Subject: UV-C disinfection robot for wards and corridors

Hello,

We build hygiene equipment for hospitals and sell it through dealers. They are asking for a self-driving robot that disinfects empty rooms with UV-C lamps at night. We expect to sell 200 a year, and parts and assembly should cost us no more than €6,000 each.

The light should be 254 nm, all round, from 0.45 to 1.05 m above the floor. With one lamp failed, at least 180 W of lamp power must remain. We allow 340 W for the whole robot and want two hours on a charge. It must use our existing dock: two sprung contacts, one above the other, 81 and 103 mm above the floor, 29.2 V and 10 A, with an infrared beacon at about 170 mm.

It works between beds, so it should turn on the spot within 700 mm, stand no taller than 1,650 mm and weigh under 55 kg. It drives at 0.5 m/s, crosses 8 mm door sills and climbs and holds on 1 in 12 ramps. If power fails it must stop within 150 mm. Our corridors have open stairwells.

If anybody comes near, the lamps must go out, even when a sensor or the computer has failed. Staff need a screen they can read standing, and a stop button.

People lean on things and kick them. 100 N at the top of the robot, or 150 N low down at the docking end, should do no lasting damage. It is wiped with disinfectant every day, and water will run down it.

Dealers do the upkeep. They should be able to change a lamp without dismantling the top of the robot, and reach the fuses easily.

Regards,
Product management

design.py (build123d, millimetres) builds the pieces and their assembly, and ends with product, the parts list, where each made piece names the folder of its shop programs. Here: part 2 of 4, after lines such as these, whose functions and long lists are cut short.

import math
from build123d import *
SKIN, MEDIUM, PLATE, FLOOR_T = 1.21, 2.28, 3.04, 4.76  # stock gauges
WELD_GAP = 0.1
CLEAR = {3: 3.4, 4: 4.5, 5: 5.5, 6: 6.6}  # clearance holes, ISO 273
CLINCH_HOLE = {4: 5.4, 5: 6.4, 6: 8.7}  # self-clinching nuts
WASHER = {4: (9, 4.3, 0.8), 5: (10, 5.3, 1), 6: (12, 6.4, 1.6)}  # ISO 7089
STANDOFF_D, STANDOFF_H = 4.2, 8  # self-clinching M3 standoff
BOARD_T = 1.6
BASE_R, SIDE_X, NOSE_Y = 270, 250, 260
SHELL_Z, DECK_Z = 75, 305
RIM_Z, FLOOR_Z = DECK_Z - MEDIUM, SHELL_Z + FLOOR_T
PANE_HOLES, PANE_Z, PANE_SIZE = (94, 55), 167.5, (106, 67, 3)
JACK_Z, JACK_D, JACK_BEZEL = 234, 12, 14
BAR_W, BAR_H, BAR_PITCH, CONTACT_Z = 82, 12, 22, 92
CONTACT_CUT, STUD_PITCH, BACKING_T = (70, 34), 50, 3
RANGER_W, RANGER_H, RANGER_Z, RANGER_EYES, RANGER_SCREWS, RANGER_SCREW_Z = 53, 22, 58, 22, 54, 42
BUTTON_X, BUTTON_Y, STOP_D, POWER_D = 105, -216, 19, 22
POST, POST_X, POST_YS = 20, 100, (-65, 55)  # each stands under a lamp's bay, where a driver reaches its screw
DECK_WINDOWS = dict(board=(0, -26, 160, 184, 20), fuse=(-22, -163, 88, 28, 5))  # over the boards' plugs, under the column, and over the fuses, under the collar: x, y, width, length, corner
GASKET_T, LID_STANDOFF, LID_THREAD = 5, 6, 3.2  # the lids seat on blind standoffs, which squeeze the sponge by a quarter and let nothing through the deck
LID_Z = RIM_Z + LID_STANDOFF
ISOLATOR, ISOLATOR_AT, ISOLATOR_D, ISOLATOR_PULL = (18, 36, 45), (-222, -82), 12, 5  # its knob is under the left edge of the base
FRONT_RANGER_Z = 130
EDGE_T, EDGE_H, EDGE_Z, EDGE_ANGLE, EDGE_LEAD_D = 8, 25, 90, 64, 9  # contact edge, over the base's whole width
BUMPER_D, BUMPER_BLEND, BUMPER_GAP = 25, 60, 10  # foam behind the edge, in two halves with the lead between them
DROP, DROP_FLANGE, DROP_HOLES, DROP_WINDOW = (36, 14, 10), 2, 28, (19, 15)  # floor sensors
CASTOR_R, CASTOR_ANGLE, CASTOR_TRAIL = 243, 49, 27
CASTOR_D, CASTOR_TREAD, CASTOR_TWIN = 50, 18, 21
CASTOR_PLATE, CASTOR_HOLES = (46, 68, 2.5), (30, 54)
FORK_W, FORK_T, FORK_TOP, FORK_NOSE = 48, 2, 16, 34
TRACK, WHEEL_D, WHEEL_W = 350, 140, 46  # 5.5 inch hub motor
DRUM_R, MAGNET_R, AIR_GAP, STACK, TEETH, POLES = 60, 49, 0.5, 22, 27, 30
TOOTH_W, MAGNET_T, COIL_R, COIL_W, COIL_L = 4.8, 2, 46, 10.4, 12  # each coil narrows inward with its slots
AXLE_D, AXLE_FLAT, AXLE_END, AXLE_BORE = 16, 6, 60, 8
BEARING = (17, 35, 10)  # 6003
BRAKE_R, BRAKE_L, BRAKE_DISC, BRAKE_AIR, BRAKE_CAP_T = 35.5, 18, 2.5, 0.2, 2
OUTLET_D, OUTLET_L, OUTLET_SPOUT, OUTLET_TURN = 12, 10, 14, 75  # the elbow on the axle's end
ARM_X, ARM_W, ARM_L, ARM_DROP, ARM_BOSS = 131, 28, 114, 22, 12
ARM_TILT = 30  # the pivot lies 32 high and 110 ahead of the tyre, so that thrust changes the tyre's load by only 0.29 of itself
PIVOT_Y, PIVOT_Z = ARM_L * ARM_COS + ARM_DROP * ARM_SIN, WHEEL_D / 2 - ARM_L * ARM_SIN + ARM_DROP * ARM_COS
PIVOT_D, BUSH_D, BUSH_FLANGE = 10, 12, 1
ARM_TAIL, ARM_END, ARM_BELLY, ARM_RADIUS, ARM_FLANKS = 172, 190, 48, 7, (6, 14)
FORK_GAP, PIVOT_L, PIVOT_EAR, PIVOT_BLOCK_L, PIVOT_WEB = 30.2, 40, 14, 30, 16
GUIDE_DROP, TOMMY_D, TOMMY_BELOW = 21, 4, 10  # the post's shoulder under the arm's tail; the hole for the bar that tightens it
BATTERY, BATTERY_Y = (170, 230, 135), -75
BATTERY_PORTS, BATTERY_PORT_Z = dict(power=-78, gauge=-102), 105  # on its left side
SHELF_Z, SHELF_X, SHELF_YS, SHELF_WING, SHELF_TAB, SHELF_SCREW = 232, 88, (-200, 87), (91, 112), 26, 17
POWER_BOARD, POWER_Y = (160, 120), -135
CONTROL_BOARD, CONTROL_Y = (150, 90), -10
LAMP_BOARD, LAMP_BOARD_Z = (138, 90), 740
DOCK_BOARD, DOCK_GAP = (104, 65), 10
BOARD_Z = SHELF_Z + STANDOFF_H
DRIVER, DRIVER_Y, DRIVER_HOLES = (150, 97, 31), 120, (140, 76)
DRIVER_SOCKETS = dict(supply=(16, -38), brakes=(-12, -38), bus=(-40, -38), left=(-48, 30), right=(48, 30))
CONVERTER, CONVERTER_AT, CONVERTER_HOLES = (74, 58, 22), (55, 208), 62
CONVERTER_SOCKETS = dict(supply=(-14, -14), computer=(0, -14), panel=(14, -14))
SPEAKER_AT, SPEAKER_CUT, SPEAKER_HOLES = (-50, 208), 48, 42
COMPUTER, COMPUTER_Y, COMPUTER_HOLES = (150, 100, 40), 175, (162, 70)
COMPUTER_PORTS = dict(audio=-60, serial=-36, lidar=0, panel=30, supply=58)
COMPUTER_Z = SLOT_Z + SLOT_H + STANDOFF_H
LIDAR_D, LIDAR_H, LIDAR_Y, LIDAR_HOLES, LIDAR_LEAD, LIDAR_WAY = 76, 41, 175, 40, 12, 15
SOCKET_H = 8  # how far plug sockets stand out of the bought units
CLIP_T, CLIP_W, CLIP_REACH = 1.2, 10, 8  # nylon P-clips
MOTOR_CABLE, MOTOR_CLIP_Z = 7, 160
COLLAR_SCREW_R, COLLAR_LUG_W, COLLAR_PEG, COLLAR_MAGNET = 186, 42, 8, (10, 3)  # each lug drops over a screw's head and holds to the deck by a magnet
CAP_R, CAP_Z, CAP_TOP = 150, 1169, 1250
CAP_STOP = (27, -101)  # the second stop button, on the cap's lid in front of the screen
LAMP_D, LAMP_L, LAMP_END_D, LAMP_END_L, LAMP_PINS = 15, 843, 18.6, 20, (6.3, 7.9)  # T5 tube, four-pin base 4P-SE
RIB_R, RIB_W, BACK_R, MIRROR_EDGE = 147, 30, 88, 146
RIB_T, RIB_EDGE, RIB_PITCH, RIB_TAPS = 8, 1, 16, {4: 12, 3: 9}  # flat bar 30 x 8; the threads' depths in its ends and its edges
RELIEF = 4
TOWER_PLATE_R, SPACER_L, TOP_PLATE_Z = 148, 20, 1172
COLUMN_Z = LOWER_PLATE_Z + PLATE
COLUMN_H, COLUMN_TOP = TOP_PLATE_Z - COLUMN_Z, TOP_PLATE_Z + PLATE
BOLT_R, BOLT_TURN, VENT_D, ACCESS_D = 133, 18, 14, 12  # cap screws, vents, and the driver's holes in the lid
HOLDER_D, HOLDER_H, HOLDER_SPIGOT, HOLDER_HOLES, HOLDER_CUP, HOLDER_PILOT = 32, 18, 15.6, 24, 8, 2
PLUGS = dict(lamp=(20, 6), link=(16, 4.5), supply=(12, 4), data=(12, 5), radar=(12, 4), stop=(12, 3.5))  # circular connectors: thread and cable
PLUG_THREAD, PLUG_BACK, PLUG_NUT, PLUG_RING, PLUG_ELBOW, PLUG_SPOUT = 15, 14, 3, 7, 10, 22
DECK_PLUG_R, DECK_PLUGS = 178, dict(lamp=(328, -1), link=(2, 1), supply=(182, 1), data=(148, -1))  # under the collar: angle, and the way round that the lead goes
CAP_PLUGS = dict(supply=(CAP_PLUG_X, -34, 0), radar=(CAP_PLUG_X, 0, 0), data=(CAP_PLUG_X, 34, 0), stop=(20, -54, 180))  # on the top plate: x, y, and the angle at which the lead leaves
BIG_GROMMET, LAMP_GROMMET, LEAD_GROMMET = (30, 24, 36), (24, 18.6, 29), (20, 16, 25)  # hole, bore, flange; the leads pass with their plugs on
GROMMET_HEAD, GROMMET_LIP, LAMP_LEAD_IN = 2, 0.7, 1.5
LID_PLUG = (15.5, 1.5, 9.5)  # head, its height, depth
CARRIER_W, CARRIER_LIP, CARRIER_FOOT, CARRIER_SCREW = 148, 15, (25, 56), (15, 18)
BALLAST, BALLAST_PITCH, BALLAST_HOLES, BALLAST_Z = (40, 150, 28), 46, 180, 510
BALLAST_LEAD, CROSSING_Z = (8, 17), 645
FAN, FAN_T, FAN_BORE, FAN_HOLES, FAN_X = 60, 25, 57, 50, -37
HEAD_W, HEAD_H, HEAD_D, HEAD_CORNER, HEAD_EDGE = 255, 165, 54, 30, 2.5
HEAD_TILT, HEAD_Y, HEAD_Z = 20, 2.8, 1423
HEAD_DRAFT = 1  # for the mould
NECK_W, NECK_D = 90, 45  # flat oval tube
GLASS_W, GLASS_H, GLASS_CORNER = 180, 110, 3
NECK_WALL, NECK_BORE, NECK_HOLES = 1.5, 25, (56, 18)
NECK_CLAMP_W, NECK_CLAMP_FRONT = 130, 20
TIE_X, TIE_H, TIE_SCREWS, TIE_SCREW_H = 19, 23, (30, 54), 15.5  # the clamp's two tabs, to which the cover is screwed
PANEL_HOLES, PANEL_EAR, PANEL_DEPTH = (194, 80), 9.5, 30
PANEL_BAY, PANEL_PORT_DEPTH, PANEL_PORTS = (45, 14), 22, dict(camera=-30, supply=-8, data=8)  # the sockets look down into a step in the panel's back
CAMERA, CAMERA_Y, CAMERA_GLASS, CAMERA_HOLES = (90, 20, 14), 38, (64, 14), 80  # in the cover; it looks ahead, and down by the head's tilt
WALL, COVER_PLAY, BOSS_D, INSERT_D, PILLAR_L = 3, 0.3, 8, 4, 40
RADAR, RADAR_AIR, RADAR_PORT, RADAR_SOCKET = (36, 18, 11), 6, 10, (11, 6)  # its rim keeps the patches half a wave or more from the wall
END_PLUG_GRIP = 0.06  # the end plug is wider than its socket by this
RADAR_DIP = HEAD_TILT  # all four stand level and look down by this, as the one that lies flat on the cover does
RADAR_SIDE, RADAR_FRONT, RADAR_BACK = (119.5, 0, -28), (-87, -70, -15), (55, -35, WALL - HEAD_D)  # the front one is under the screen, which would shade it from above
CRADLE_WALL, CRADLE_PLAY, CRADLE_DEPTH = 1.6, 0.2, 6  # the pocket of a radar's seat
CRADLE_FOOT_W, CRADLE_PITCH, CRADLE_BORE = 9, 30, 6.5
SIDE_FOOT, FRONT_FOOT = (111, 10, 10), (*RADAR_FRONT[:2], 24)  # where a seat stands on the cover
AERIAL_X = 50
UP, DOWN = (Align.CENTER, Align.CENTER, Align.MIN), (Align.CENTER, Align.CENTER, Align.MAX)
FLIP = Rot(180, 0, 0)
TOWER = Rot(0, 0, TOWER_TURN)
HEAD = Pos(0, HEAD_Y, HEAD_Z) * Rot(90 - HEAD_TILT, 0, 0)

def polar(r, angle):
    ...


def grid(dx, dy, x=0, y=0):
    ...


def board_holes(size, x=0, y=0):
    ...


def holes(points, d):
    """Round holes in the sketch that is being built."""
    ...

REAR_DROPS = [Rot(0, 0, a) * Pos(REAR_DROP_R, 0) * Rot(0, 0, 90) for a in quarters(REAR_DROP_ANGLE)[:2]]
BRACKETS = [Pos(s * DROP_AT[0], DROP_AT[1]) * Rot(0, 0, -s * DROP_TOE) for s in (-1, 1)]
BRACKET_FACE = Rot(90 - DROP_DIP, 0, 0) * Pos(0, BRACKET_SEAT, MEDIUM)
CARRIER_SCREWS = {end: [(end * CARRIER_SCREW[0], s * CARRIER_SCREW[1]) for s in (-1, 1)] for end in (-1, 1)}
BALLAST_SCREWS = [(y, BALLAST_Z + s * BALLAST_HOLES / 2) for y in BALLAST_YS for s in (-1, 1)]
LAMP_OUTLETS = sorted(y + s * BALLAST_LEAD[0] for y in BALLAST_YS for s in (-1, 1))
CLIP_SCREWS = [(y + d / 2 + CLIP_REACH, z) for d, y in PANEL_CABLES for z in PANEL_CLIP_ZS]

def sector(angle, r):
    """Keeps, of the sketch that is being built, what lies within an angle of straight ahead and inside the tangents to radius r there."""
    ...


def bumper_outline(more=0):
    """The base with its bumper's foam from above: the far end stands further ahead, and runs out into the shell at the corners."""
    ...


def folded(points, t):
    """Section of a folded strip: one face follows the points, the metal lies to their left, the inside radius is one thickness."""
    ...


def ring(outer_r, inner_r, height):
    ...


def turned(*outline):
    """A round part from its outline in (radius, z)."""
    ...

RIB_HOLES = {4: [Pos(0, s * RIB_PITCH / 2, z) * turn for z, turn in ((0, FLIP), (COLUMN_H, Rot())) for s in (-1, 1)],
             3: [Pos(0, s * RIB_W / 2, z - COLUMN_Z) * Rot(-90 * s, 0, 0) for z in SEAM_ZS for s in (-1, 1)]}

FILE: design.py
def make_rib():
    with BuildPart() as part:
        with BuildSketch():
            RectangleRounded(RIB_T, RIB_W, RIB_EDGE)
        extrude(amount=COLUMN_H)
        for thread, core, run_out in ((4, 3.3, 2.1), (3, 2.5, 1.5)):  # M4, M3
            with Locations(*RIB_HOLES[thread]):
                Hole(thread / 2, RIB_TAPS[thread])
                Hole(core / 2, RIB_TAPS[thread] + run_out)
    return part.part


def make_ballast_carrier():
    reach, width = CARRIER_FOOT
    with BuildPart() as part:
        with BuildSketch(Plane.XZ):
            add(folded([(-reach, 0), (SKIN / 2, 0), (SKIN / 2, COLUMN_H - SKIN), (reach, COLUMN_H - SKIN)], SKIN))
        extrude(amount=width / 2, both=True)
        with BuildSketch(Plane.XY.offset(2 * RELIEF)):  # a channel, so that the ballasts can't shake it
            add(folded([(-CARRIER_LIP, -CARRIER_W / 2), (SKIN / 2, -CARRIER_W / 2), (SKIN / 2, CARRIER_W / 2), (-CARRIER_LIP, CARRIER_W / 2)], SKIN))
        extrude(amount=COLUMN_H - 4 * RELIEF)
        with BuildSketch(Plane.YZ.shift_origin((0, 0, -COLUMN_Z))):
            with Locations(*BALLAST_SCREWS, *CLIP_SCREWS):
                Circle(CLEAR[4] / 2)
            with Locations(*board_holes(LAMP_BOARD, 0, LAMP_BOARD_Z)):
                Circle(STANDOFF_D / 2)
            with Locations(*[(y, CROSSING_Z) for y in LAMP_OUTLETS[::2]]):
                Circle(LEAD_GROMMET[0] / 2)
        extrude(amount=SKIN, both=True, mode=Mode.SUBTRACT)
        with Locations(*[(x, y, COLUMN_H / 2) for x, y in CARRIER_SCREWS[-1] + CARRIER_SCREWS[1]]):
            Cylinder(CLINCH_HOLE[4] / 2, COLUMN_H, mode=Mode.SUBTRACT)
    return part.part


# ================================================================ head: made pieces
CHIN, MITRE = (HEAD * Pos(0, -HEAD_H / 2)).position, HEAD_TILT + HEAD_DRAFT
NECK_L = CHIN.Z + CHIN.Y * math.tan(math.radians(MITRE)) - CAP_TOP
NECK_END = Pos(0, 0, NECK_L) * Rot(-MITRE, 0, 0)
NECK_TOP = Pos(0, 0, CAP_TOP) * NECK_END * Pos(0, PLATE / 2 * math.tan(math.radians(MITRE)))
NECK_SEAT = HEAD.inverse() * NECK_TOP
CLAMP_SEAT = NECK_SEAT * Pos(0, 0, WALL)
TIE_Y = (HEAD_D - WALL + CLAMP_SEAT.position.Z) / math.cos(math.radians(HEAD_DRAFT))
TIES = [Pos(s * x, TIE_Y) * Rot(HEAD_DRAFT - 90, 0, 0) * Pos(0, -TIE_SCREW_H) for s in (-1, 1) for x in TIE_SCREWS]  # on the tabs' backs, z pointing at the cover


def make_neck():
    with BuildPart() as part:
        with BuildSketch():
            SlotOverall(NECK_W, NECK_D)
            SlotOverall(NECK_W - 2 * NECK_WALL, NECK_D - 2 * NECK_WALL, mode=Mode.SUBTRACT)
        extrude(amount=NECK_L + NECK_D)
        split(bisect_by=Plane(NECK_END), keep=Keep.BOTTOM)
    return part.part


def neck_plate(slant):
    """A plate for four clinch nuts, welded into the neck's end at a slant."""
    less, slant = 2 * (NECK_WALL + WELD_GAP), math.radians(slant)
    with BuildPart(mode=Mode.PRIVATE) as part:
        with BuildSketch():
            SlotOverall(NECK_W - less, (NECK_D - less - PLATE * math.sin(slant)) / math.cos(slant))
            holes([(0, 0)], NECK_BORE + 4)
            holes(grid(*NECK_HOLES), CLINCH_HOLE[5])
        extrude(amount=PLATE)
    return part.part


def make_neck_foot():
    return neck_plate(0)


def make_neck_flange():
    return neck_plate(MITRE)


def make_neck_clamp():
    """Its tabs hold the cover, whose edge keys into the shell: a push on the head meets a closed box, not one thin wall."""
    rear, lean = TIE_Y - 2.5 * PLATE, polar(TIE_H, 90 + HEAD_DRAFT)
    with BuildPart() as part:
        with BuildSketch() as plan:
            with Locations((0, (rear - NECK_CLAMP_FRONT) / 2)):
                Rectangle(NECK_CLAMP_W, rear + NECK_CLAMP_FRONT)
            fillet(plan.vertices().group_by(Axis.Y)[0], 5)
            holes([(0, 0)], NECK_BORE + 2)
            holes(grid(*NECK_HOLES), CLEAR[5])
        extrude(amount=PLATE)
        with BuildSketch(Plane.YZ.offset(TIE_X), Plane.YZ.offset(-NECK_CLAMP_W / 2)):
            add(folded([(rear, 0), (TIE_Y, 0), (TIE_Y + lean[0], lean[1])], PLATE))
        extrude(amount=NECK_CLAMP_W / 2 - TIE_X)
        with Locations(*TIES):
            Hole(CLINCH_HOLE[4] / 2, 2 * PLATE)
    return part.part


def head_outline(inset=0, depth=0):
    """The head's section at a depth behind its face."""
    more = depth * math.tan(math.radians(HEAD_DRAFT)) - inset
    with BuildSketch(mode=Mode.PRIVATE) as outline:
        RectangleRounded(HEAD_W + 2 * more, HEAD_H + 2 * more, HEAD_CORNER + more)
    return outline.sketch


def head_body():
    with BuildPart(mode=Mode.PRIVATE) as part:
        extrude(head_outline(), amount=-HEAD_D, taper=-HEAD_DRAFT)
        fillet(part.edges().group_by(Axis.Z)[-1], HEAD_EDGE)
    return part.part


def head_room():
    """What the mould's core forms: the hollow, less the panel's bosses."""
    with BuildPart(mode=Mode.PRIVATE) as part:
        with BuildSketch(Plane.XY.offset(-WALL)):
            add(head_outline(WALL, WALL))
        extrude(amount=WALL - HEAD_D, taper=-HEAD_DRAFT)
        with BuildSketch(Plane.XY.offset(-PANEL_EAR)):
            with Locations(*grid(*PANEL_HOLES)):
                Circle(BOSS_D / 2)
        extrude(amount=PANEL_EAR, taper=-HEAD_DRAFT, mode=Mode.SUBTRACT)
        fillet(part.edges().group_by(Axis.Z)[-1], WALL / 2)
        with Locations(*[(x, y, -PANEL_EAR) for x, y in grid(*PANEL_HOLES)]):
            Cylinder(INSERT_D / 2, PANEL_EAR - WALL, align=UP)  # heat-set inserts M3
        fillet(part.edges().group_by(Axis.Z)[-1].filter_by(lambda e: e.length < 4 * INSERT_D and e.is_closed), WALL / 3)
    return part.part


def head_window():
    with BuildPart(mode=Mode.PRIVATE) as part:
        with BuildSketch():
            RectangleRounded(GLASS_W + 0.6, GLASS_H + 0.6, GLASS_CORNER)
        extrude(amount=-WALL)
    return part.part


def make_head_shell():
    with BuildPart() as part:
        add(head_body())
        add([head_room(), head_window()], mode=Mode.SUBTRACT)
        with Locations(NECK_SEAT):
            Cylinder(NECK_BORE / 2, 3 * WALL, mode=Mode.SUBTRACT)
            with Locations(*grid(*NECK_HOLES)):
                Cylinder(CLEAR[5] / 2, 3 * WALL, mode=Mode.SUBTRACT)
    return part.part


def radar_aim(at, bearing):
    """A radar's place in the head: its long side is level, and it looks along its -z, so many degrees left of straight ahead and a little down."""
    return Pos(*at) * Rot(HEAD_TILT - 90, 0, 0) * Rot(0, 0, bearing) * Rot(90 - RADAR_DIP, 0, 0)


CRADLE_SCREWS = ([(FRONT_FOOT[0] + k * CRADLE_PITCH / 2, FRONT_FOOT[1]) for k in (-1, 1)]
                 + [(s * SIDE_FOOT[0], SIDE_FOOT[1] + k * CRADLE_PITCH / 2) for s in (-1, 1) for k in (-1, 1)])


def radar_seat(aim, foot, turn):
    """A pocket that holds a radar at its aim, on a foot that is screwed to the head's cover."""
    (x, y, high), (w, h, back) = foot, RADAR
    w, h = w + 2 * CRADLE_PLAY, h + 2 * CRADLE_PLAY
    sole = Pos(x, y, WALL - HEAD_D) * Rot(0, 0, turn)
    with BuildPart(mode=Mode.PRIVATE) as part:
        with BuildSketch(Plane(sole)):
            SlotCenterToCenter(CRADLE_PITCH, CRADLE_FOOT_W)
        extrude(amount=high)
        with Locations(aim * Pos(0, 0, back + CRADLE_WALL)):
            Box(w + 2 * CRADLE_WALL, h + 2 * CRADLE_WALL, CRADLE_DEPTH + CRADLE_WALL, align=DOWN)
        with Locations(aim * Pos(0, 0, back)):
            Box(w, h, 2 * back, align=DOWN, mode=Mode.SUBTRACT)
            with GridLocations(2 * RADAR_PORT, 0, 2, 1):
                Box(RADAR_SOCKET[0] + 1, RADAR_SOCKET[1] + 1, 2 * SOCKET_H, align=UP, mode=Mode.SUBTRACT)
        with Locations(sole):
            with GridLocations(CRADLE_PITCH, 0, 2, 1):
                Cylinder(INSERT_D / 2, CRADLE_BORE, align=UP, mode=Mode.SUBTRACT)  # heat-set inserts M3
    return part.part


def make_front_radar_seat():
    return radar_seat(radar_aim(RADAR_FRONT, 180), FRONT_FOOT, 0)


def make_right_radar_seat():
    return radar_seat(radar_aim(RADAR_SIDE, -90), SIDE_FOOT, 90)


def make_left_radar_seat():
    with BuildPart() as part:
        add(make_right_radar_seat())
        mirror(about=Plane.YZ, mode=Mode.REPLACE)
    return part.part


def make_head_cover():
    with BuildPart() as part:
        with BuildSketch():
            add(head_outline(WALL + COVER_PLAY, HEAD_D - WALL))
            holes(grid(*PANEL_HOLES) + CRADLE_SCREWS, CLEAR[3])
            holes([tuple((CLAMP_SEAT * tie).position)[:2] for tie in TIES], CLEAR[4])
            holes([(s * CAMERA_HOLES / 2, CAMERA_Y) for s in (-1, 1)], CLEAR[3])
            with Locations((0, CAMERA_Y)):
                SlotOverall(CAMERA_GLASS[0] + 0.6, CAMERA_GLASS[1] + 0.6, mode=Mode.SUBTRACT)
        extrude(amount=WALL)
    return part.part


# ================================================================ bought: hub motor; z is its axis, outward from the tyre's middle
SEAT_IN, SEAT_OUT = STACK / 2, STACK / 2 + BEARING[2]


def make_motor_axle():
    r, stub = BEARING[0] / 2, AXLE_D / 2 - 0.01
    with BuildPart() as part:
        add(turned((0, WHEEL_W / 2 + BRAKE_L), (r, WHEEL_W / 2 + BRAKE_L), (r, SEAT_IN), (r + 2, SEAT_IN), (r + 2, -SEAT_IN), (r, -SEAT_IN), (r, -28), (stub, -28), (stub, 0.5 - AXLE_END),
                   (stub - 0.5, -AXLE_END), (AXLE_BORE / 2, -AXLE_END), (AXLE_BORE / 2, -3), (0, -3)))
        with Locations((0, -AXLE_FLAT, -28.5)):
            Box(AXLE_D, AXLE_D, AXLE_END, align=(Align.CENTER, Align.MAX, Align.MAX), mode=Mode.SUBTRACT)  # the flat that takes the torque
        with Locations(Plane.XZ.shift_origin((0, 0, -7))):
            Cylinder(3, AXLE_D, align=DOWN, mode=Mode.SUBTRACT)  # the leads enter the bore
    return part.part


def make_motor_stator():
    tip = MAGNET_R - AIR_GAP
    with BuildPart() as part:
        with BuildSketch():
            Circle(tip)
            Circle(tip - 2, mode=Mode.SUBTRACT)
            with PolarLocations(tip, TEETH, 180 / TEETH):
                Rectangle(6, 2.5, mode=Mode.SUBTRACT)
            with PolarLocations(tip - 9, TEETH):
                Rectangle(16, TOOTH_W)
            Circle(33)
            Circle(28, mode=Mode.SUBTRACT)
        extrude(amount=STACK / 2, both=True)
        with BuildSketch():
            Circle(28)
            Circle(BEARING[0] / 2 + 2, mode=Mode.SUBTRACT)
            with PolarLocations(20, 6):
                Circle(5, mode=Mode.SUBTRACT)
        extrude(amount=3, both=True)
    return part.part


def make_motor_winding():
    with BuildPart(mode=Mode.PRIVATE) as coil:
        with BuildSketch(Plane.YZ.offset(COIL_R)):
            RectangleRounded(COIL_W, STACK + 8, 3)
        extrude(amount=-COIL_L, taper=180 / TEETH)
        Box(2 * MAGNET_R, TOOTH_W + 0.2, STACK, mode=Mode.SUBTRACT)
    with BuildPart() as part:
        with PolarLocations(0, TEETH):
            add(coil.part)
        with Locations((0, 0, SEAT_IN + 0.5)):
            add(ring(36, 33, 2))  # the phase wires from coil to coil
    return part.part


def make_motor_magnets():
    with BuildPart() as part:
        with BuildSketch():
            Circle(DRUM_R - 6)
            Circle(MAGNET_R, mode=Mode.SUBTRACT)
            with PolarLocations(MAGNET_R, POLES):
                Rectangle(2 * MAGNET_T, 1.2, mode=Mode.SUBTRACT)
        extrude(amount=STACK / 2 + 1, both=True)
    return part.part


def make_motor_drum():
    seat, w = BEARING[1] / 2, WHEEL_W / 2
    return turned((9, w), (DRUM_R, w), (DRUM_R, 4 - w), (DRUM_R - 6, 4 - w), (DRUM_R - 6, w - 4), (seat + 3.5, w - 4), (seat + 3.5, SEAT_IN), (seat, SEAT_IN), (seat, SEAT_OUT), (13, SEAT_OUT), (13, SEAT_OUT + 0.5), (9, SEAT_OUT + 0.5))


def make_motor_cover():
    seat, w = BEARING[1] / 2, WHEEL_W / 2
    with BuildPart() as part:
        add(turned((9, -w - 3), (seat + 3.5, -w - 3), (seat + 3.5, -w), (DRUM_R, -w), (DRUM_R, 4 - w), (DRUM_R - 6, 4 - w), (DRUM_R - 6, 6 - w), (DRUM_R - 9, 6 - w), (DRUM_R - 9, 4 - w),
                   (seat + 3.5, 4 - w), (seat + 3.5, -SEAT_IN), (seat, -SEAT_IN), (seat, -SEAT_OUT), (14, -SEAT_OUT), (14, -w), (9, -w)))
        with Locations((0, 0, -w)):
            with PolarLocations(DRUM_R - 3, 6):
                Cylinder(2.7, 1.6, align=DOWN)  # heads of the cover screws
    return part.part


def make_motor_tyre():
    with BuildPart() as part:
        with Locations((0, 0, -WHEEL_W / 2)):
            add(ring(WHEEL_D / 2, DRUM_R, WHEEL_W))
        fillet(part.edges().filter_by(GeomType.CIRCLE).group_by(SortBy.RADIUS)[-1], 6)
    return part.part


def make_brake_disc():
    return ring(BRAKE_R - 1, 20, BRAKE_DISC)


def make_brake_magnet():
    """Keyed to the axle, with its armature drawn back; without current, springs press that on the disc."""
    r, face = BEARING[0] / 2, BRAKE_DISC + BRAKE_AIR
    return turned((r, face + 3), (19, face + 3), (19, face), (BRAKE_R, face), (BRAKE_R, face + 2.6), (BRAKE_R - 1, face + 3), (BRAKE_R, face + 3.4), (BRAKE_R, BRAKE_L), (r, BRAKE_L))


def make_brake_cap():
    inside, deep = BRAKE_R + 1, BRAKE_L + 0.5
    outside, top = inside + BRAKE_CAP_T, deep + BRAKE_CAP_T
    with BuildPart() as part:
        add(turned((0, deep), (inside, deep), (inside, 0), (outside, 0), (outside, top - 1.5), (outside - 1.5, top), (7, top), (7, top + 2), (0, top + 2)))
        with BuildSketch(Plane.XY.offset(top + 2)):
            RegularPolygon(2.5, 6, major_radius=False)
        extrude(amount=-3, mode=Mode.SUBTRACT)  # the screw that frees the brake by hand
    return part.part


def make_motor_outlet():
    """It plugs into the axle's bore at z = 0, and lets the cable out along y."""
    with BuildPart() as part:
        add(turned((0, 6), (AXLE_BORE / 2, 6), (AXLE_BORE / 2, 0), (OUTLET_D / 2, 0), (OUTLET_D / 2, -OUTLET_L - 5), (OUTLET_D / 2 - 1, -OUTLET_L - 6), (0, -OUTLET_L - 6)))
        with Locations(Pos(0, 0, -OUTLET_L) * Rot(-90, 0, 0)):
            Cylinder(MOTOR_CABLE / 2 + 1.2, OUTLET_SPOUT, align=UP)
    return part.part


def make_bearing_inner():
    return ring(11.4, BEARING[0] / 2, BEARING[2])


def make_bearing_outer():
    return ring(BEARING[1] / 2, 11.45, BEARING[2])


def make_encoder_board():
    return ring(32, 22.5, BOARD_T)


def make_encoder_ring():
    return ring(27, 22, 5)


# ================================================================ bought: castor; the plate's top is z = 0 and the wheels trail to -y
CASTOR_AXLE = Vector(0, -CASTOR_TRAIL, CASTOR_D / 2 - SHELL_Z)


def make_castor_plate():
    with BuildPart() as part:
        with BuildSketch():
            RectangleRounded(*CASTOR_PLATE[:2], 6)
            holes(grid(*CASTOR_HOLES), CLEAR[5])
        extrude(amount=-CASTOR_PLATE[2])
        add(turned((0, -1), (18, -1), (18, -6), (15, -9), (5, -9), (5, -FORK_TOP - FORK_T - 0.05), (9, -FORK_TOP - FORK_T - 0.05), (8, -FORK_TOP - FORK_T - 2.5), (0, -FORK_TOP - FORK_T - 2.5)))  # upper race and king pin
    return part.part

def make_castor_fork():
    axle = (CASTOR_AXLE.Y, CASTOR_AXLE.Z)
    with BuildPart() as part:
        with BuildSketch(Plane.XY.offset(-FORK_TOP)):
            Circle(19)
            with Locations((0, 8)):
                Rectangle(FORK_W, FORK_NOSE + 8, align=(Align.CENTER, Align.MAX))
        extrude(amount=-FORK_T)
        add(turned((0, -9), (15, -9), (19, -12), (19, -FORK_TOP), (0, -FORK_TOP)))  # lower race
        with BuildSketch(Plane.YZ.offset(FORK_W / 2 - FORK_T), Plane.YZ.offset(-FORK_W / 2)):
            Polygon((-FORK_NOSE, -FORK_TOP), (-FORK_NOSE, axle[1]), (axle[0] + 5, axle[1] - 4.9), (8, -FORK_TOP - 8), (8, -FORK_TOP), align=None)
            with Locations(axle):
                Circle(FORK_NOSE - CASTOR_TRAIL)
        extrude(amount=FORK_T)
        Cylinder(5.05, 2 * FORK_TOP, align=DOWN, mode=Mode.SUBTRACT)
        with BuildSketch(Plane.YZ.offset(FORK_W / 2), Plane.YZ.offset(-FORK_W / 2 - 4)):
            with Locations(axle):
                RegularPolygon(5, 6, major_radius=False)
        extrude(amount=4)
        with Locations(Pos(CASTOR_AXLE) * Rot(0, 90, 0)):
            Cylinder(3, FORK_W + 10)
    return part.part


def make_castor_hubs():
    inner, outer, r = (CASTOR_TWIN - CASTOR_TREAD) / 2, (CASTOR_TWIN + CASTOR_TREAD) / 2, CASTOR_D / 2 - 7
    end = FORK_W / 2 - FORK_T - 0.1
    half = [(3.05, end), (7, end), (7, outer - 3), (r - 2.5, outer - 3), (r - 2.5, outer), (r, outer), (r, outer - 5), (r + 2, outer - 5), (r + 2, inner + 5), (r, inner + 5), (r, inner), (7, inner)]
    return turned(*half, *[(x, -z) for x, z in half[::-1]])


def make_castor_tyre():
    with BuildPart() as part:
        with Locations((0, 0, -CASTOR_TREAD / 2)):
            add(ring(CASTOR_D / 2, CASTOR_D / 2 - 7, CASTOR_TREAD))
        fillet(part.edges().filter_by(GeomType.CIRCLE).group_by(SortBy.RADIUS)[-1], 5)
        Cylinder(CASTOR_D / 2 - 5, CASTOR_TREAD - 10, mode=Mode.SUBTRACT)  # moulded over the hub's ridge
    return part.part


# ================================================================ bought: electrics
def plug_socket(place, w=14, h=9):
    """A keyed plug socket that stands on the z = 0 of place, in the part that is being built."""
    with Locations(place):
        Box(w, h, SOCKET_H, align=UP)
        with Locations((0, 0, SOCKET_H)):
            Box(w - 2, h - 2, SOCKET_H - 2, align=DOWN, mode=Mode.SUBTRACT)
            with Locations((0, h / 2 - 1)):
                Box(2, 1, SOCKET_H - 2, align=DOWN)


BATTERY_SOCKETS = {name: Pos(-BATTERY[0] / 2, y, BATTERY_PORT_Z) * Rot(0, -90, 0) for name, y in BATTERY_PORTS.items()}


def make_battery():
    with BuildPart() as part:
        Box(*BATTERY, align=UP)
        fillet(part.edges(), 3)
        plug_socket(BATTERY_SOCKETS["power"], 18, 12)
        plug_socket(BATTERY_SOCKETS["gauge"], 10, 7)
    return part.part


def make_motor_driver():
    w, d, h = DRIVER
    with BuildPart() as part:
        with BuildSketch():
            RectangleRounded(w, d, 3)
            holes(grid(*DRIVER_HOLES), CLEAR[4])
        extrude(amount=3)
        Box(w - 24, d, h, align=UP)
        with Locations((0, -4, h)):
            with GridLocations(8, 0, 14, 1):
                Box(4, 44, 5, align=DOWN, mode=Mode.SUBTRACT)  # cooling fins
        for at in DRIVER_SOCKETS.values():
            plug_socket(Pos(*at, h), 22, 12)
    return part.part


def make_converter():
    w, d, h = CONVERTER
    with BuildPart() as part:
        with BuildSketch():
            RectangleRounded(w, d, 3)
            holes([(s * CONVERTER_HOLES / 2, 0) for s in (-1, 1)], CLEAR[4])
        extrude(amount=3)
        Box(w - 26, d, h, align=UP)
        with Locations((0, d / 4, h)):
            with GridLocations(6, 0, 7, 1):
                Box(3, d / 2, 5, align=DOWN, mode=Mode.SUBTRACT)
        for at in CONVERTER_SOCKETS.values():
            plug_socket(Pos(*at, h), 11)
    return part.part


def make_computer():
    w, d, h = COMPUTER
    with BuildPart() as part:
        with BuildSketch():
            RectangleRounded(w + 24, d, 3)
            holes(grid(*COMPUTER_HOLES), CLEAR[3])
        extrude(amount=2)
        Box(w, d, h, align=UP)
        with Locations((0, 0, h)):
            with GridLocations(8, 0, 17, 1):
                Box(5, d, 8, align=DOWN, mode=Mode.SUBTRACT)
        for x in COMPUTER_PORTS.values():
            plug_socket(Pos(x, -d / 2, h / 2) * Rot(90, 0, 0), 15, 11)
    return part.part


def make_lidar():
    r = LIDAR_D / 2
    with BuildPart() as part:
        add(turned((0, 0), (r, 0), (r, 19), (r - 3, 21), (r - 4, LIDAR_H - 3), (r - 7, LIDAR_H), (0, LIDAR_H)))
        with Locations(*grid(LIDAR_HOLES, LIDAR_HOLES)):
            Cylinder(1.5, 7, align=UP, mode=Mode.SUBTRACT)  # M3
        plug_socket(Pos(0, 1 - r, LIDAR_LEAD) * Rot(90, 0, 0), 12)
    return part.part


RANGER_DEPTH = 13


def make_ranger():
    low = RANGER_SCREW_Z - RANGER_Z
    with BuildPart() as part:
        with BuildSketch():
            with Locations((0, (low - 4 + RANGER_H / 2) / 2)):
                RectangleRounded(RANGER_SCREWS + 10, RANGER_H / 2 - low + 4, 3)
        extrude(amount=-RANGER_DEPTH)
        with BuildSketch():
            SlotOverall(RANGER_W, RANGER_H)
        extrude(amount=SKIN + 1)
        with BuildSketch(Plane.XY.offset(SKIN + 1)):
            with GridLocations(RANGER_EYES, 0, 2, 1):
                Circle(8)
        extrude(amount=-4, mode=Mode.SUBTRACT)
        with Locations(*[(s * RANGER_SCREWS / 2, low) for s in (-1, 1)]):
            Cylinder(1.5, 8, align=DOWN, mode=Mode.SUBTRACT)  # M3
        plug_socket(Pos(0, 2, -RANGER_DEPTH) * FLIP, 12)
    return part.part


def make_transducer():
    return turned((0, 0), (8, 0), (8, 5), (6.5, 5), (6.5, 3), (0, 3))


def make_drop_sensor():
    """It looks along z."""
    w, d, h = DROP
    with BuildPart() as part:
        with BuildSketch():
            RectangleRounded(w, d, 3)
            holes([(s * DROP_HOLES / 2, 0) for s in (-1, 1)], CLEAR[3])
        extrude(amount=DROP_FLANGE)
        Box(w / 2, d, h, align=UP)
        with Locations((-4, 0, h), (4, 0, h)):
            Hole(2.5, 1)
        plug_socket(FLIP, 8, 6)
    return part.part


def make_contact_edge():
    """As it lies over the foam and round both corners of the shell."""
    with BuildPart() as part:
        with BuildSketch():
            add(bumper_outline(EDGE_T))
            add(bumper_outline(), mode=Mode.SUBTRACT)
            sector(EDGE_ANGLE, 2 * BASE_R)
        extrude(amount=EDGE_H / 2, both=True)
        with Locations(Pos(0, NOSE_Y + BUMPER_D) * Rot(90, 0, 0)):
            Cylinder(EDGE_LEAD_D / 2 - 0.3, BUMPER_D + 4, align=UP)  # the lead's sleeve slides in the shell's hole
    return part.part


def make_isolator():
    with BuildPart() as part:
        Box(*ISOLATOR, align=DOWN)
        add(turned((0, 0), (ISOLATOR_D / 2, 0), (ISOLATOR_D / 2, 11), (4.05, 11), (4.05, 2), (0, 2)))
        with Locations(*[(0, s * ISOLATOR[1] / 4, -ISOLATOR[2]) for s in (-1, 1)]):
            Box(9.5, 1.2, 10, align=DOWN)
    return part.part


def make_isolator_knob():
    return turned((0, 2), (4, 2), (4, 15), (5.2, 17), (5.2, 20), (4.5, 21), (0, 21))


def make_round_socket(name):
    """It is put through its panel from behind; z = 0 is the panel's back."""
    r = PLUGS[name][0] / 2
    with BuildPart() as part:
        add(turned((0, -PLUG_BACK), (r - 1, -PLUG_BACK), (r - 1, -3), (r + 2.5, -3), (r + 2.5, 0), (r, 0), (r, PLUG_THREAD - 0.5), (r - 0.5, PLUG_THREAD), (r - 2, PLUG_THREAD), (r - 2, PLUG_THREAD - PLUG_RING), (0, PLUG_THREAD - PLUG_RING)))
        with Locations((r - 2, 0, PLUG_THREAD)):
            Box(1.6, 1.6, PLUG_RING, align=DOWN)  # key
    return part.part


def make_round_plug(name):
    """An elbow plug with its screw ring; z = 0 is the socket's mouth, and the lead leaves along x."""
    r, lead = (d / 2 for d in PLUGS[name])
    top = PLUG_ELBOW + lead + 3
    with BuildPart() as part:
        add(turned((0, 0), (r, 0), (r, -PLUG_RING), (r + 2, -PLUG_RING), (r + 2, 3), (r, 3), (r, top - 1.5), (r - 1.5, top), (0, top)))
        with Locations(Pos(0, 0, PLUG_ELBOW) * Rot(0, 90, 0)):
            Cylinder(lead + 1.5, PLUG_SPOUT, align=UP)
    return part.part


def make_charge_socket():
    return turned((0, -2), (1.25, -2), (1.25, -9), (2.9, -9), (2.9, 1.5), (JACK_BEZEL / 2 - 0.5, 1.5), (JACK_BEZEL / 2, 1), (JACK_BEZEL / 2, 0), (JACK_D / 2, 0), (JACK_D / 2, -10), (4.5, -10), (4.5, -18), (0, -18))


def make_status_lamp():
    return turned((0, 2.5), (2.5, 2.2), (3, 1.5), (5, 1.2), (5, 0), (4, 0), (4, -18), (0, -18))


def make_stop_body():
    with BuildPart() as part:
        add(turned((0, -6), (6.1, -6), (6.1, 2), (14.5, 2), (16, 1), (16, 0), (STOP_D / 2, 0), (STOP_D / 2, -16), (8.5, -16), (8.5, -28), (0, -28)))
        with Locations(*[(x, y, -28) for x, y in grid(8, 8)]):
            Box(2.8, 0.5, 6, align=DOWN)
    return part.part


def make_stop_head():
    with BuildPart() as part:
        add(turned((0, -2), (6, -2), (6, 6), (14.5, 6), (16, 7.5), (16, 12), (13, 14.5), (7, 15.5), (0, 15.5)))
        fillet(part.edges().filter_by(GeomType.CIRCLE).filter_by(lambda e: e.center().Z > 11), 2)
    return part.part


def make_power_body():
    with BuildPart() as part:
        add(turned((0, -3.5), (9.6, -3.5), (9.6, 2.2), (11.7, 2.2), (12.5, 1.4), (12.5, 0), (POWER_D / 2, 0), (POWER_D / 2, -16), (10, -16), (10, -28), (0, -28)))
        with Locations(*[(x, y, -28) for x, y in grid(8, 8)]):
            Box(2.8, 0.5, 6, align=DOWN)
    return part.part


def make_power_button():
    return turned((0, -0.5), (9.5, -0.5), (9.5, 2.2), (9.2, 2.5), (0, 2.5))


def make_speaker():
    a = SPEAKER_CUT / 2 - 0.5
    with BuildPart() as part:
        with BuildSketch():
            RectangleRounded(SPEAKER_HOLES + 10, SPEAKER_HOLES + 10, 5)
            holes([(0, 0)], 2 * a - 4)
            holes(grid(SPEAKER_HOLES, SPEAKER_HOLES), CLEAR[3])
        extrude(amount=1)
        add(turned((0, -10), (8, -13), (a - 2, 0), (a, 0), (15, -18), (20, -18), (20, -32), (0, -32)))
    return part.part


def make_fan_frame():
    with BuildPart() as part:
        with BuildSketch(Plane.XY, Plane.XY.offset(FAN_T - 4)):
            RectangleRounded(FAN, FAN, 4)
            holes(grid(FAN_HOLES, FAN_HOLES), 4.3)
        extrude(amount=4)
        Cylinder(FAN / 2 - 0.2, FAN_T, align=UP)
        Cylinder(FAN_BORE / 2, FAN_T, align=UP, mode=Mode.SUBTRACT)
        with BuildSketch(Plane.XY.offset(FAN_T)):
            Circle(15.5)
            with PolarLocations(FAN / 2 - 8, 3):
                Rectangle(14.6, 4)
        extrude(amount=-3)
    return part.part


def make_fan_rotor():
    with BuildPart() as part:
        with Locations((0, 0, FAN_T / 2 - 1.4)):
            Cylinder(15.5, FAN_T - 3.4)
            with PolarLocations(20.5, 7):
                Box(12, 1, 20, rotation=(35, 0, 0))
    return part.part


def make_ballast():
    w, l, h = BALLAST
    with BuildPart() as part:
        with BuildSketch():
            RectangleRounded(w, BALLAST_HOLES + 12, 4)
            holes([(0, s * BALLAST_HOLES / 2) for s in (-1, 1)], CLEAR[4])
        extrude(amount=1.5)
        Box(w, l, h, align=UP)
        chamfer(part.edges().filter_by(Axis.Y).group_by(Axis.Z)[-1], 3)
        plug_socket(Pos(BALLAST_LEAD[0], l / 2, BALLAST_LEAD[1]) * Rot(-90, 0, 0), 10)
        plug_socket(Pos(0, -l / 2, BALLAST_LEAD[1]) * Rot(90, 0, 0))
    return part.part


def make_lamp_holder():
    """Its cup centres the lamp's base before the pins arrive."""
    cup, rim = LAMP_END_D / 2 + 0.3, HOLDER_H + HOLDER_CUP
    with BuildPart() as part:
        add(turned((0, -HOLDER_PILOT), (HOLDER_SPIGOT / 2, -HOLDER_PILOT), (HOLDER_SPIGOT / 2, 0), (HOLDER_D / 2, 0), (HOLDER_D / 2, 10), (cup + 3, 12), (cup + 3, rim),
                   (cup + LAMP_LEAD_IN, rim), (cup, rim - LAMP_LEAD_IN), (cup, HOLDER_H), (0, HOLDER_H)))
        with Locations(*[(x, y, HOLDER_H) for x, y in grid(*LAMP_PINS)]):
            CounterSinkHole(1.2, 2.2, 9, 90)
        with Locations(*[(0, s * HOLDER_HOLES / 2) for s in (-1, 1)]):
            Cylinder(1.5, 7, align=UP, mode=Mode.SUBTRACT)  # M3
    return part.part


def make_lamp_tube():
    return ring(LAMP_D / 2, LAMP_D / 2 - 1, LAMP_L - LAMP_END_L)


def make_lamp_end():
    r = LAMP_END_D / 2
    return turned((0, 0), (r - 1, 0), (r, 1), (r, LAMP_END_L), (LAMP_D / 2, LAMP_END_L), (LAMP_D / 2, LAMP_END_L / 2), (0, LAMP_END_L / 2))


def make_lamp_base():
    with BuildPart() as part:
        add(make_lamp_end())
        with Locations(*grid(*LAMP_PINS)):
            Cylinder(1.2, 7.5, align=DOWN)
    return part.part


PANEL_SOCKETS = {name: Pos(x, PANEL_BAY[0] - GLASS_H / 2, -PANEL_PORT_DEPTH) * Rot(90, 0, 0) for name, x in PANEL_PORTS.items()}


def make_touch_panel():
    with BuildPart() as part:
        with BuildSketch():
            RectangleRounded(GLASS_W, GLASS_H, GLASS_CORNER)
        extrude(amount=-PANEL_DEPTH)
        with BuildSketch(Plane.XY.offset(-PANEL_EAR)):
            with GridLocations(0, PANEL_HOLES[1], 1, 2):
                SlotCenterToCenter(PANEL_HOLES[0], 12)
            holes(grid(*PANEL_HOLES), CLEAR[3])
        extrude(amount=-1.5)
        with Locations((0, -GLASS_H / 2, -PANEL_BAY[1])):
            Box(GLASS_W, 2 * PANEL_BAY[0], PANEL_DEPTH, align=DOWN, mode=Mode.SUBTRACT)
        for place in PANEL_SOCKETS.values():
            plug_socket(place, 13, 11)
    return part.part


def make_radar_module():
    """Its rim lies on z = 0; one socket takes the chain in, the other on."""
    with BuildPart() as part:
        Box(*RADAR, align=UP)
        Box(RADAR[0] - 5, RADAR[1] - 5, RADAR_AIR, align=UP, mode=Mode.SUBTRACT)
        for s in (-1, 1):
            plug_socket(Pos(s * RADAR_PORT, 0, RADAR[2]), *RADAR_SOCKET)
    return part.part


def make_radar_end_plug():
    """It closes the chain in the last radar's free socket, whose mouth is z = 0."""
    w, h = RADAR_SOCKET
    with BuildPart() as part:
        Box(w - 2 + END_PLUG_GRIP, h - 2, SOCKET_H - 2, align=DOWN)
        chamfer(part.edges().group_by(Axis.Z)[0], 0.4)
        with Locations((0, h / 2 - 1)):
            Box(2.2, 1.2, SOCKET_H, align=DOWN, mode=Mode.SUBTRACT)  # keyway
        Box(w, h, SOCKET_H, align=UP)
    return part.part


CAMERA_SOCKET = Pos(-CAMERA[0] / 2, 0, -CAMERA[2] / 2) * Rot(0, -90, 0)


def make_depth_camera():
    with BuildPart() as part:
        with BuildSketch():
            RectangleRounded(*CAMERA[:2], 3)
        extrude(amount=-CAMERA[2])
        with BuildSketch():
            SlotOverall(*CAMERA_GLASS)
        extrude(amount=WALL)
        with Locations((0, 0, WALL)):
            with GridLocations(CAMERA_GLASS[0] / 3, 0, 3, 1):
                Hole(3.5, 0.5)
        with Locations(*[(s * CAMERA_HOLES / 2, 0) for s in (-1, 1)]):
            Hole(1.5, 7)  # M3
        plug_socket(CAMERA_SOCKET, 6, 11)
    return part.part


def make_aerial():
    with BuildPart() as part:
        Box(45, 12, 0.8, align=UP)
    return part.part


# ================================================================ bought: standard parts
def make_cap_screw(d, length):
    """ISO 4762."""
    head, key = {4: (7, 3), 5: (8.5, 4), 6: (10, 5)}[d]
    with BuildPart() as part:
        add(turned((0, -length), (0.4 * d, -length), (d / 2, 0.1 * d - length), (d / 2, 0), (head / 2, 0), (head / 2, 0.9 * d), (0.45 * head, d), (0, d)))
        with BuildSketch(Plane.XY.offset(d)):
            RegularPolygon(key / 2, 6, major_radius=False)
        extrude(amount=-0.55 * d, mode=Mode.SUBTRACT)
    return part.part


def domed_screw(d, length, head, high, rim, crown):
    with BuildPart(mode=Mode.PRIVATE) as part:
        with BuildSketch(Plane.XZ):
            with BuildLine():
                Polyline((crown / 2, high), (0, high), (0, -length), (0.4 * d, -length), (d / 2, 0.1 * d - length), (d / 2, 0), (head / 2, 0), (head / 2, rim))
                RadiusArc((head / 2, rim), (crown / 2, high), -0.45 * head)
            make_face()
        revolve(axis=Axis.Z)
    return part.part


def make_button_screw(d, length):
    """ISO 7380."""
    head, high, key = {3: (5.7, 1.65, 2), 4: (7.6, 2.2, 2.5), 5: (9.5, 2.75, 3), 6: (10.5, 3.3, 4)}[d]
    with BuildPart() as part:
        add(domed_screw(d, length, head, high, 0.15 * high, 1.25 * key))
        with BuildSketch(Plane.XY.offset(high)):
            RegularPolygon(key / 2, 6, major_radius=False)
        extrude(amount=-0.6 * high, mode=Mode.SUBTRACT)
    return part.part


def make_pan_screw(d, length):
    """ISO 7045."""
    head, high = {3: (5.6, 2.4), 6: (12, 4.6)}[d]
    with BuildPart() as part:
        add(domed_screw(d, length, head, high, 0.42 * high, 0.6 * head))
        with BuildSketch(Plane.XY.offset(high)):
            Rectangle(0.5 * head, 0.11 * head)
            Rectangle(0.11 * head, 0.5 * head)
        extrude(amount=-0.6 * high, mode=Mode.SUBTRACT)
    return part.part


def make_nut(d, flats, high, insert=0):
    """A hexagon nut or standoff; insert is the height of a lock nut's collar."""
    with BuildPart() as part:
        with BuildSketch():
            RegularPolygon(flats / 2, 6, major_radius=False)
        extrude(amount=high)
        if insert:
            Cylinder(0.47 * flats, high + insert, align=UP)
        Cylinder(d / 2, high + insert, align=UP, mode=Mode.SUBTRACT)
    return part.part


def make_clinch_nut(d):
    body, high = {4: (7.9, 2), 5: (8.7, 2), 6: (11, 4)}[d]
    return turned((d / 2, -0.9), (CLINCH_HOLE[d] / 2, -0.9), (CLINCH_HOLE[d] / 2, 0), (body / 2, 0), (body / 2, high), (d / 2, high))


def make_standoff():
    return ring(STANDOFF_D / 2, 1.5, STANDOFF_H)


def make_blind_standoff():
    floor = LID_STANDOFF - LID_THREAD  # its head, which sinks flush into the sheet, is left out
    return turned((0, 0), (STANDOFF_D / 2, 0), (STANDOFF_D / 2, LID_STANDOFF), (1.5, LID_STANDOFF), (1.5, floor), (0, floor))


def make_pillar(d, flats, length, stud, tapped):
    with BuildPart() as part:
        with BuildSketch():
            RegularPolygon(flats / 2, 6, major_radius=False)
        extrude(amount=length)
        Cylinder(d / 2, stud, align=DOWN)
        with Locations((0, 0, length)):
            Cylinder(d / 2, tapped, align=DOWN, mode=Mode.SUBTRACT)
    return part.part


def make_insert(d, length):
    return turned((d / 2, 0), (d / 2 + 0.5, 0), (d / 2 + 0.5, -length), (d / 2, -length))


def make_magnet():
    with BuildPart() as part:
        Cylinder(COLLAR_MAGNET[0] / 2, COLLAR_MAGNET[1], align=UP)
        chamfer(part.edges().filter_by(GeomType.CIRCLE), 0.15)
    return part.part


def make_lid_plug():
    head, high, deep = LID_PLUG
    r = ACCESS_D / 2
    with BuildPart() as part:
        add(turned((0, high), (head / 2 - 2, high), (head / 2, high - 0.3), (head / 2, 0), (r - 0.05, 0), (r - 0.05, -PLATE), (r + 0.35, -PLATE - 0.3), (r - 0.55, -deep), (r - 1.15, -deep), (r - 1.15, 0), (0, 0)))
        with Locations((0, 0, -0.8)):
            with PolarLocations(r, 4):
                Box(r, 1.5, deep, align=DOWN, mode=Mode.SUBTRACT)  # four fingers
    return part.part


def make_washer(d):
    outer, bore, thick = WASHER[d]
    return ring(outer / 2, bore / 2, thick)


def make_clip(d):
    """A P-clip, drawn closed; the cable runs along y."""
    screw, axis = d / 2 + CLIP_REACH, d / 2 + CLIP_T
    with BuildPart() as part:
        with BuildSketch():
            Rectangle(screw, CLIP_W, align=(Align.MIN, Align.CENTER))
            with Locations((screw, 0)):
                Circle(CLIP_W / 2)
            holes([(screw, 0)], 4.4)
        extrude(amount=2 * CLIP_T)
        with Locations(Pos(0, 0, axis) * Rot(90, 0, 0)):
            Cylinder(axis, CLIP_W)
            Cylinder(d / 2, CLIP_W, mode=Mode.SUBTRACT)
    return part.part


def make_stud():
    return turned((0, 0), (2.75, 0), (2.75, 1), (2, 1), (2, 21.5), (1.6, 22), (0, 22))


def make_ring_terminal():
    with BuildPart() as part:
        with BuildSketch():
            Circle(4.75)
            Rectangle(9, 4.8, align=(Align.MIN, Align.CENTER))
            holes([(0, 0)], 4.3)
        extrude(amount=1)
        with BuildSketch(Plane.YZ.offset(8)):
            with Locations((0, 3)):
                Circle(3.3)
                Circle(2.3, mode=Mode.SUBTRACT)
        extrude(amount=14)
    return part.part


def make_hammer_nut(d):
    with BuildPart() as part:
        Box(5.8, 10, 3.1, align=DOWN)
        chamfer(part.edges().filter_by(Axis.X).group_by(Axis.Z)[0], 2.2)
        Box(5.8, 5.8, 1.3, align=UP)
        Hole(d / 2)
    return part.part


def make_bush():
    bore, body = PIVOT_D / 2 + 0.025, BUSH_D / 2  # the bore is E10 when pressed in
    return turned((bore, BUSH_FLANGE), (9, BUSH_FLANGE), (9, 0), (body, 0), (body, -8.2), (body - 0.45, -9), (bore, -9))


def make_pivot_screw():
    """Shoulder screw ISO 7379, shoulder h8."""
    r = PIVOT_D / 2 - 0.01
    with BuildPart() as part:
        add(turned((0, -13), (3.25, -13), (4, -12.25), (4, -2.8), (3.1, -2.8), (3.1, 0), (r - 0.3, 0), (r, 0.3), (r, PIVOT_L), (8, PIVOT_L), (8, PIVOT_L + 6.4), (7.4, PIVOT_L + 7), (0, PIVOT_L + 7)))
        with BuildSketch(Plane.XY.offset(PIVOT_L + 7)):
            RegularPolygon(2.5, 6, major_radius=False)
        extrude(amount=-4.2, mode=Mode.SUBTRACT)
    return part.part


def make_grommet(size, panel, lead_in=0.5):
    """It is pushed down into a panel that reaches from z = 0 up, until its tapered lip springs out below."""
    hole, bore, flange = (d / 2 for d in size)
    top = panel + GROMMET_HEAD
    return turned((bore, lead_in - GROMMET_HEAD), (bore + lead_in, -GROMMET_HEAD), (hole - 0.5, -GROMMET_HEAD), (hole + GROMMET_LIP, -0.4), (hole + GROMMET_LIP, 0), (hole, 0), (hole, panel),
                  (flange, panel), (flange, top - 0.7), (flange - 0.7, top), (bore + lead_in, top), (bore, top - lead_in))


# ================================================================ places
SIDES = (-1, 1)  # left and right, as seen from the screen side
INSIDE = -SKIN


def nose(x, z, out=0):
    """On the shell's screen-side flat, z pointing out of it."""
    return Pos(x, -NOSE_Y - out, z) * Rot(90, 0, 0)


def pivot(side):
    return Pos(side * ARM_X, PIVOT_Y, PIVOT_Z)


def arm(side):
    return pivot(side) * Rot(-ARM_TILT, 0, 0)


def guide(side, up=0):
    """On the axis of a guide post, above its lower shoulder."""
    return arm(side) * Pos(0, -ARM_TAIL, up - GUIDE_DROP)


def hub(side):
    """The wheel's middle: z points outward, y away from the axle's flat."""
    return arm(side) * Plane(origin=(side * (TRACK / 2 - ARM_X), -ARM_L, -ARM_DROP), x_dir=(0, side, 0), z_dir=(side, 0, 0)).location


def outlet(side):
    return hub(side) * Pos(0, 0, -AXLE_END) * Rot(0, 0, side * OUTLET_TURN)


def carrier(side, y, z, out=0):
    """On a face of the ballast carrier: z points away from it, y up."""
    return TOWER * Plane(origin=(side * (SKIN / 2 + out), y, z), x_dir=(0, side, 0), z_dir=(side, 0, 0)).location


def tower(r, angle, z):
    return TOWER * Rot(0, 0, angle) * Pos(r, 0, z)


def shelf_tab(x, y, way, out):
    """On the face of a post that a tab of the electronics tray lies on: z points out, x along the groove."""
    return Plane(origin=(x, y + way * out, SHELF_Z + SHELF_SCREW), x_dir=(0, 0, 1), z_dir=(0, way, 0)).location


def motor_clip(side):
    """On the outer face of a front post: z points out, x down the groove."""
    return Plane(origin=(side * (POST_X + POST / 2), POST_YS[1], MOTOR_CLIP_Z), x_dir=(0, 0, -1), z_dir=(side, 0, 0)).location


def head_wall(angle, half, along, depth):
    """On the inside of a wall of the head: z points inward, x along the wall."""
    return HEAD * Rot(0, 0, angle) * Pos(half - WALL, along) * Rot(0, -HEAD_DRAFT, 0) * Pos(0, 0, -depth) * Rot(0, -90, 90)


LAMP_Z = COLUMN_Z + HOLDER_H
BACKING_OUT = INSIDE - BACKING_T
TERMINALS = [nose(s * STUD_PITCH / 2, CONTACT_Z + s * BAR_PITCH / 2, BACKING_OUT - 3.2) * Rot(0, 0, 90 - 90 * s) * FLIP for s in SIDES]
POWER_PLACE, CONTROL_PLACE = Pos(0, POWER_Y, BOARD_Z), Pos(0, CONTROL_Y, BOARD_Z)
LAMP_PLACE = carrier(1, 0, LAMP_BOARD_Z, STANDOFF_H - SKIN)
DOCK_PLACE = nose(0, PANE_Z, INSIDE - PANE_SIZE[2] - DOCK_GAP - BOARD_T)
RANGERS = [nose(0, RANGER_Z, INSIDE), Rot(0, 0, 180) * nose(0, FRONT_RANGER_Z, INSIDE)]
BRACKET_PLACES = [Pos(0, 0, COMPUTER_Z) * place for place in BRACKETS]
DROP_SEATS = [place * BRACKET_FACE for place in BRACKET_PLACES] + [Pos(0, 0, FLOOR_Z) * place for place in REAR_DROPS]
DROP_PLACES = [seat * Pos(0, 0, DROP_FLANGE) * FLIP for seat in DROP_SEATS]
LID_PLACES = {name: Pos(x, y, LID_Z) for name, (x, y, *_) in DECK_WINDOWS.items()}
ISOLATOR_PLACE = Pos(*ISOLATOR_AT, FLOOR_Z) * FLIP
CAMERA_PLACE = HEAD * Pos(0, CAMERA_Y, WALL - HEAD_D) * FLIP
DECK_SOCKETS = {name: Rot(0, 0, angle) * Pos(DECK_PLUG_R, 0, RIM_Z) * Rot(0, 0, 90 * way) for name, (angle, way) in DECK_PLUGS.items()}
CAP_SOCKETS = {name: TOWER * Pos(x, y, TOP_PLATE_Z) * Rot(0, 0, turn) for name, (x, y, turn) in CAP_PLUGS.items()}
STOP_PLACE, BUTTON_PLACE = Pos(BUTTON_X, BUTTON_Y, DECK_Z), Pos(-BUTTON_X, BUTTON_Y, DECK_Z)
CAP_STOP_PLACE = Pos(*CAP_STOP, CAP_TOP)
RADARS = dict(front=HEAD * radar_aim(RADAR_FRONT, 180), left=HEAD * radar_aim((-RADAR_SIDE[0], *RADAR_SIDE[1:]), 90),
              right=HEAD * radar_aim(RADAR_SIDE, -90), back=HEAD * radar_aim(RADAR_BACK, 0))
AERIAL_PLACE = head_wall(90, HEAD_H / 2, -AERIAL_X, PANEL_PORT_DEPTH)
FLANGE_ENDS = [(COLUMN_Z + SKIN, Rot()), (TOP_PLATE_Z - SKIN, FLIP)]


# ================================================================ cables
def spot(place, *point):
    return (place * Pos(*point)).position


def cable(d, finish, *corners):
    """A cable through its corners, each rounded to a little over three diameters."""
    corners = [Vector(c) for c in corners]
    ways = [(b - a).normalized() for a, b in zip(corners, corners[1:])]
    through = [["frame", corners[0], ways[0]]]
    for corner, before, after in zip(corners[1:], ways, ways[1:]):
        back = max(3.3 * d * math.tan(math.radians(before.get_angle(after)) / 2), d)
        through += [["frame", corner - before * back, before], ["frame", corner + after * back, after]]
    through.append(["frame", corners[-1], ways[-1]])
    return {"d": d, "finish": finish, "through": [[body, [round(v, 2) for v in p], [round(v, 4) for v in way]] for body, p, way in through]}


def over(point, z):
    return Vector(point.X, point.Y, z)


def rising(point, z):
    """Out of an upright socket to the height z."""
    return point, over(point, z)


def falling(point, z):
    return rising(point, z)[::-1]
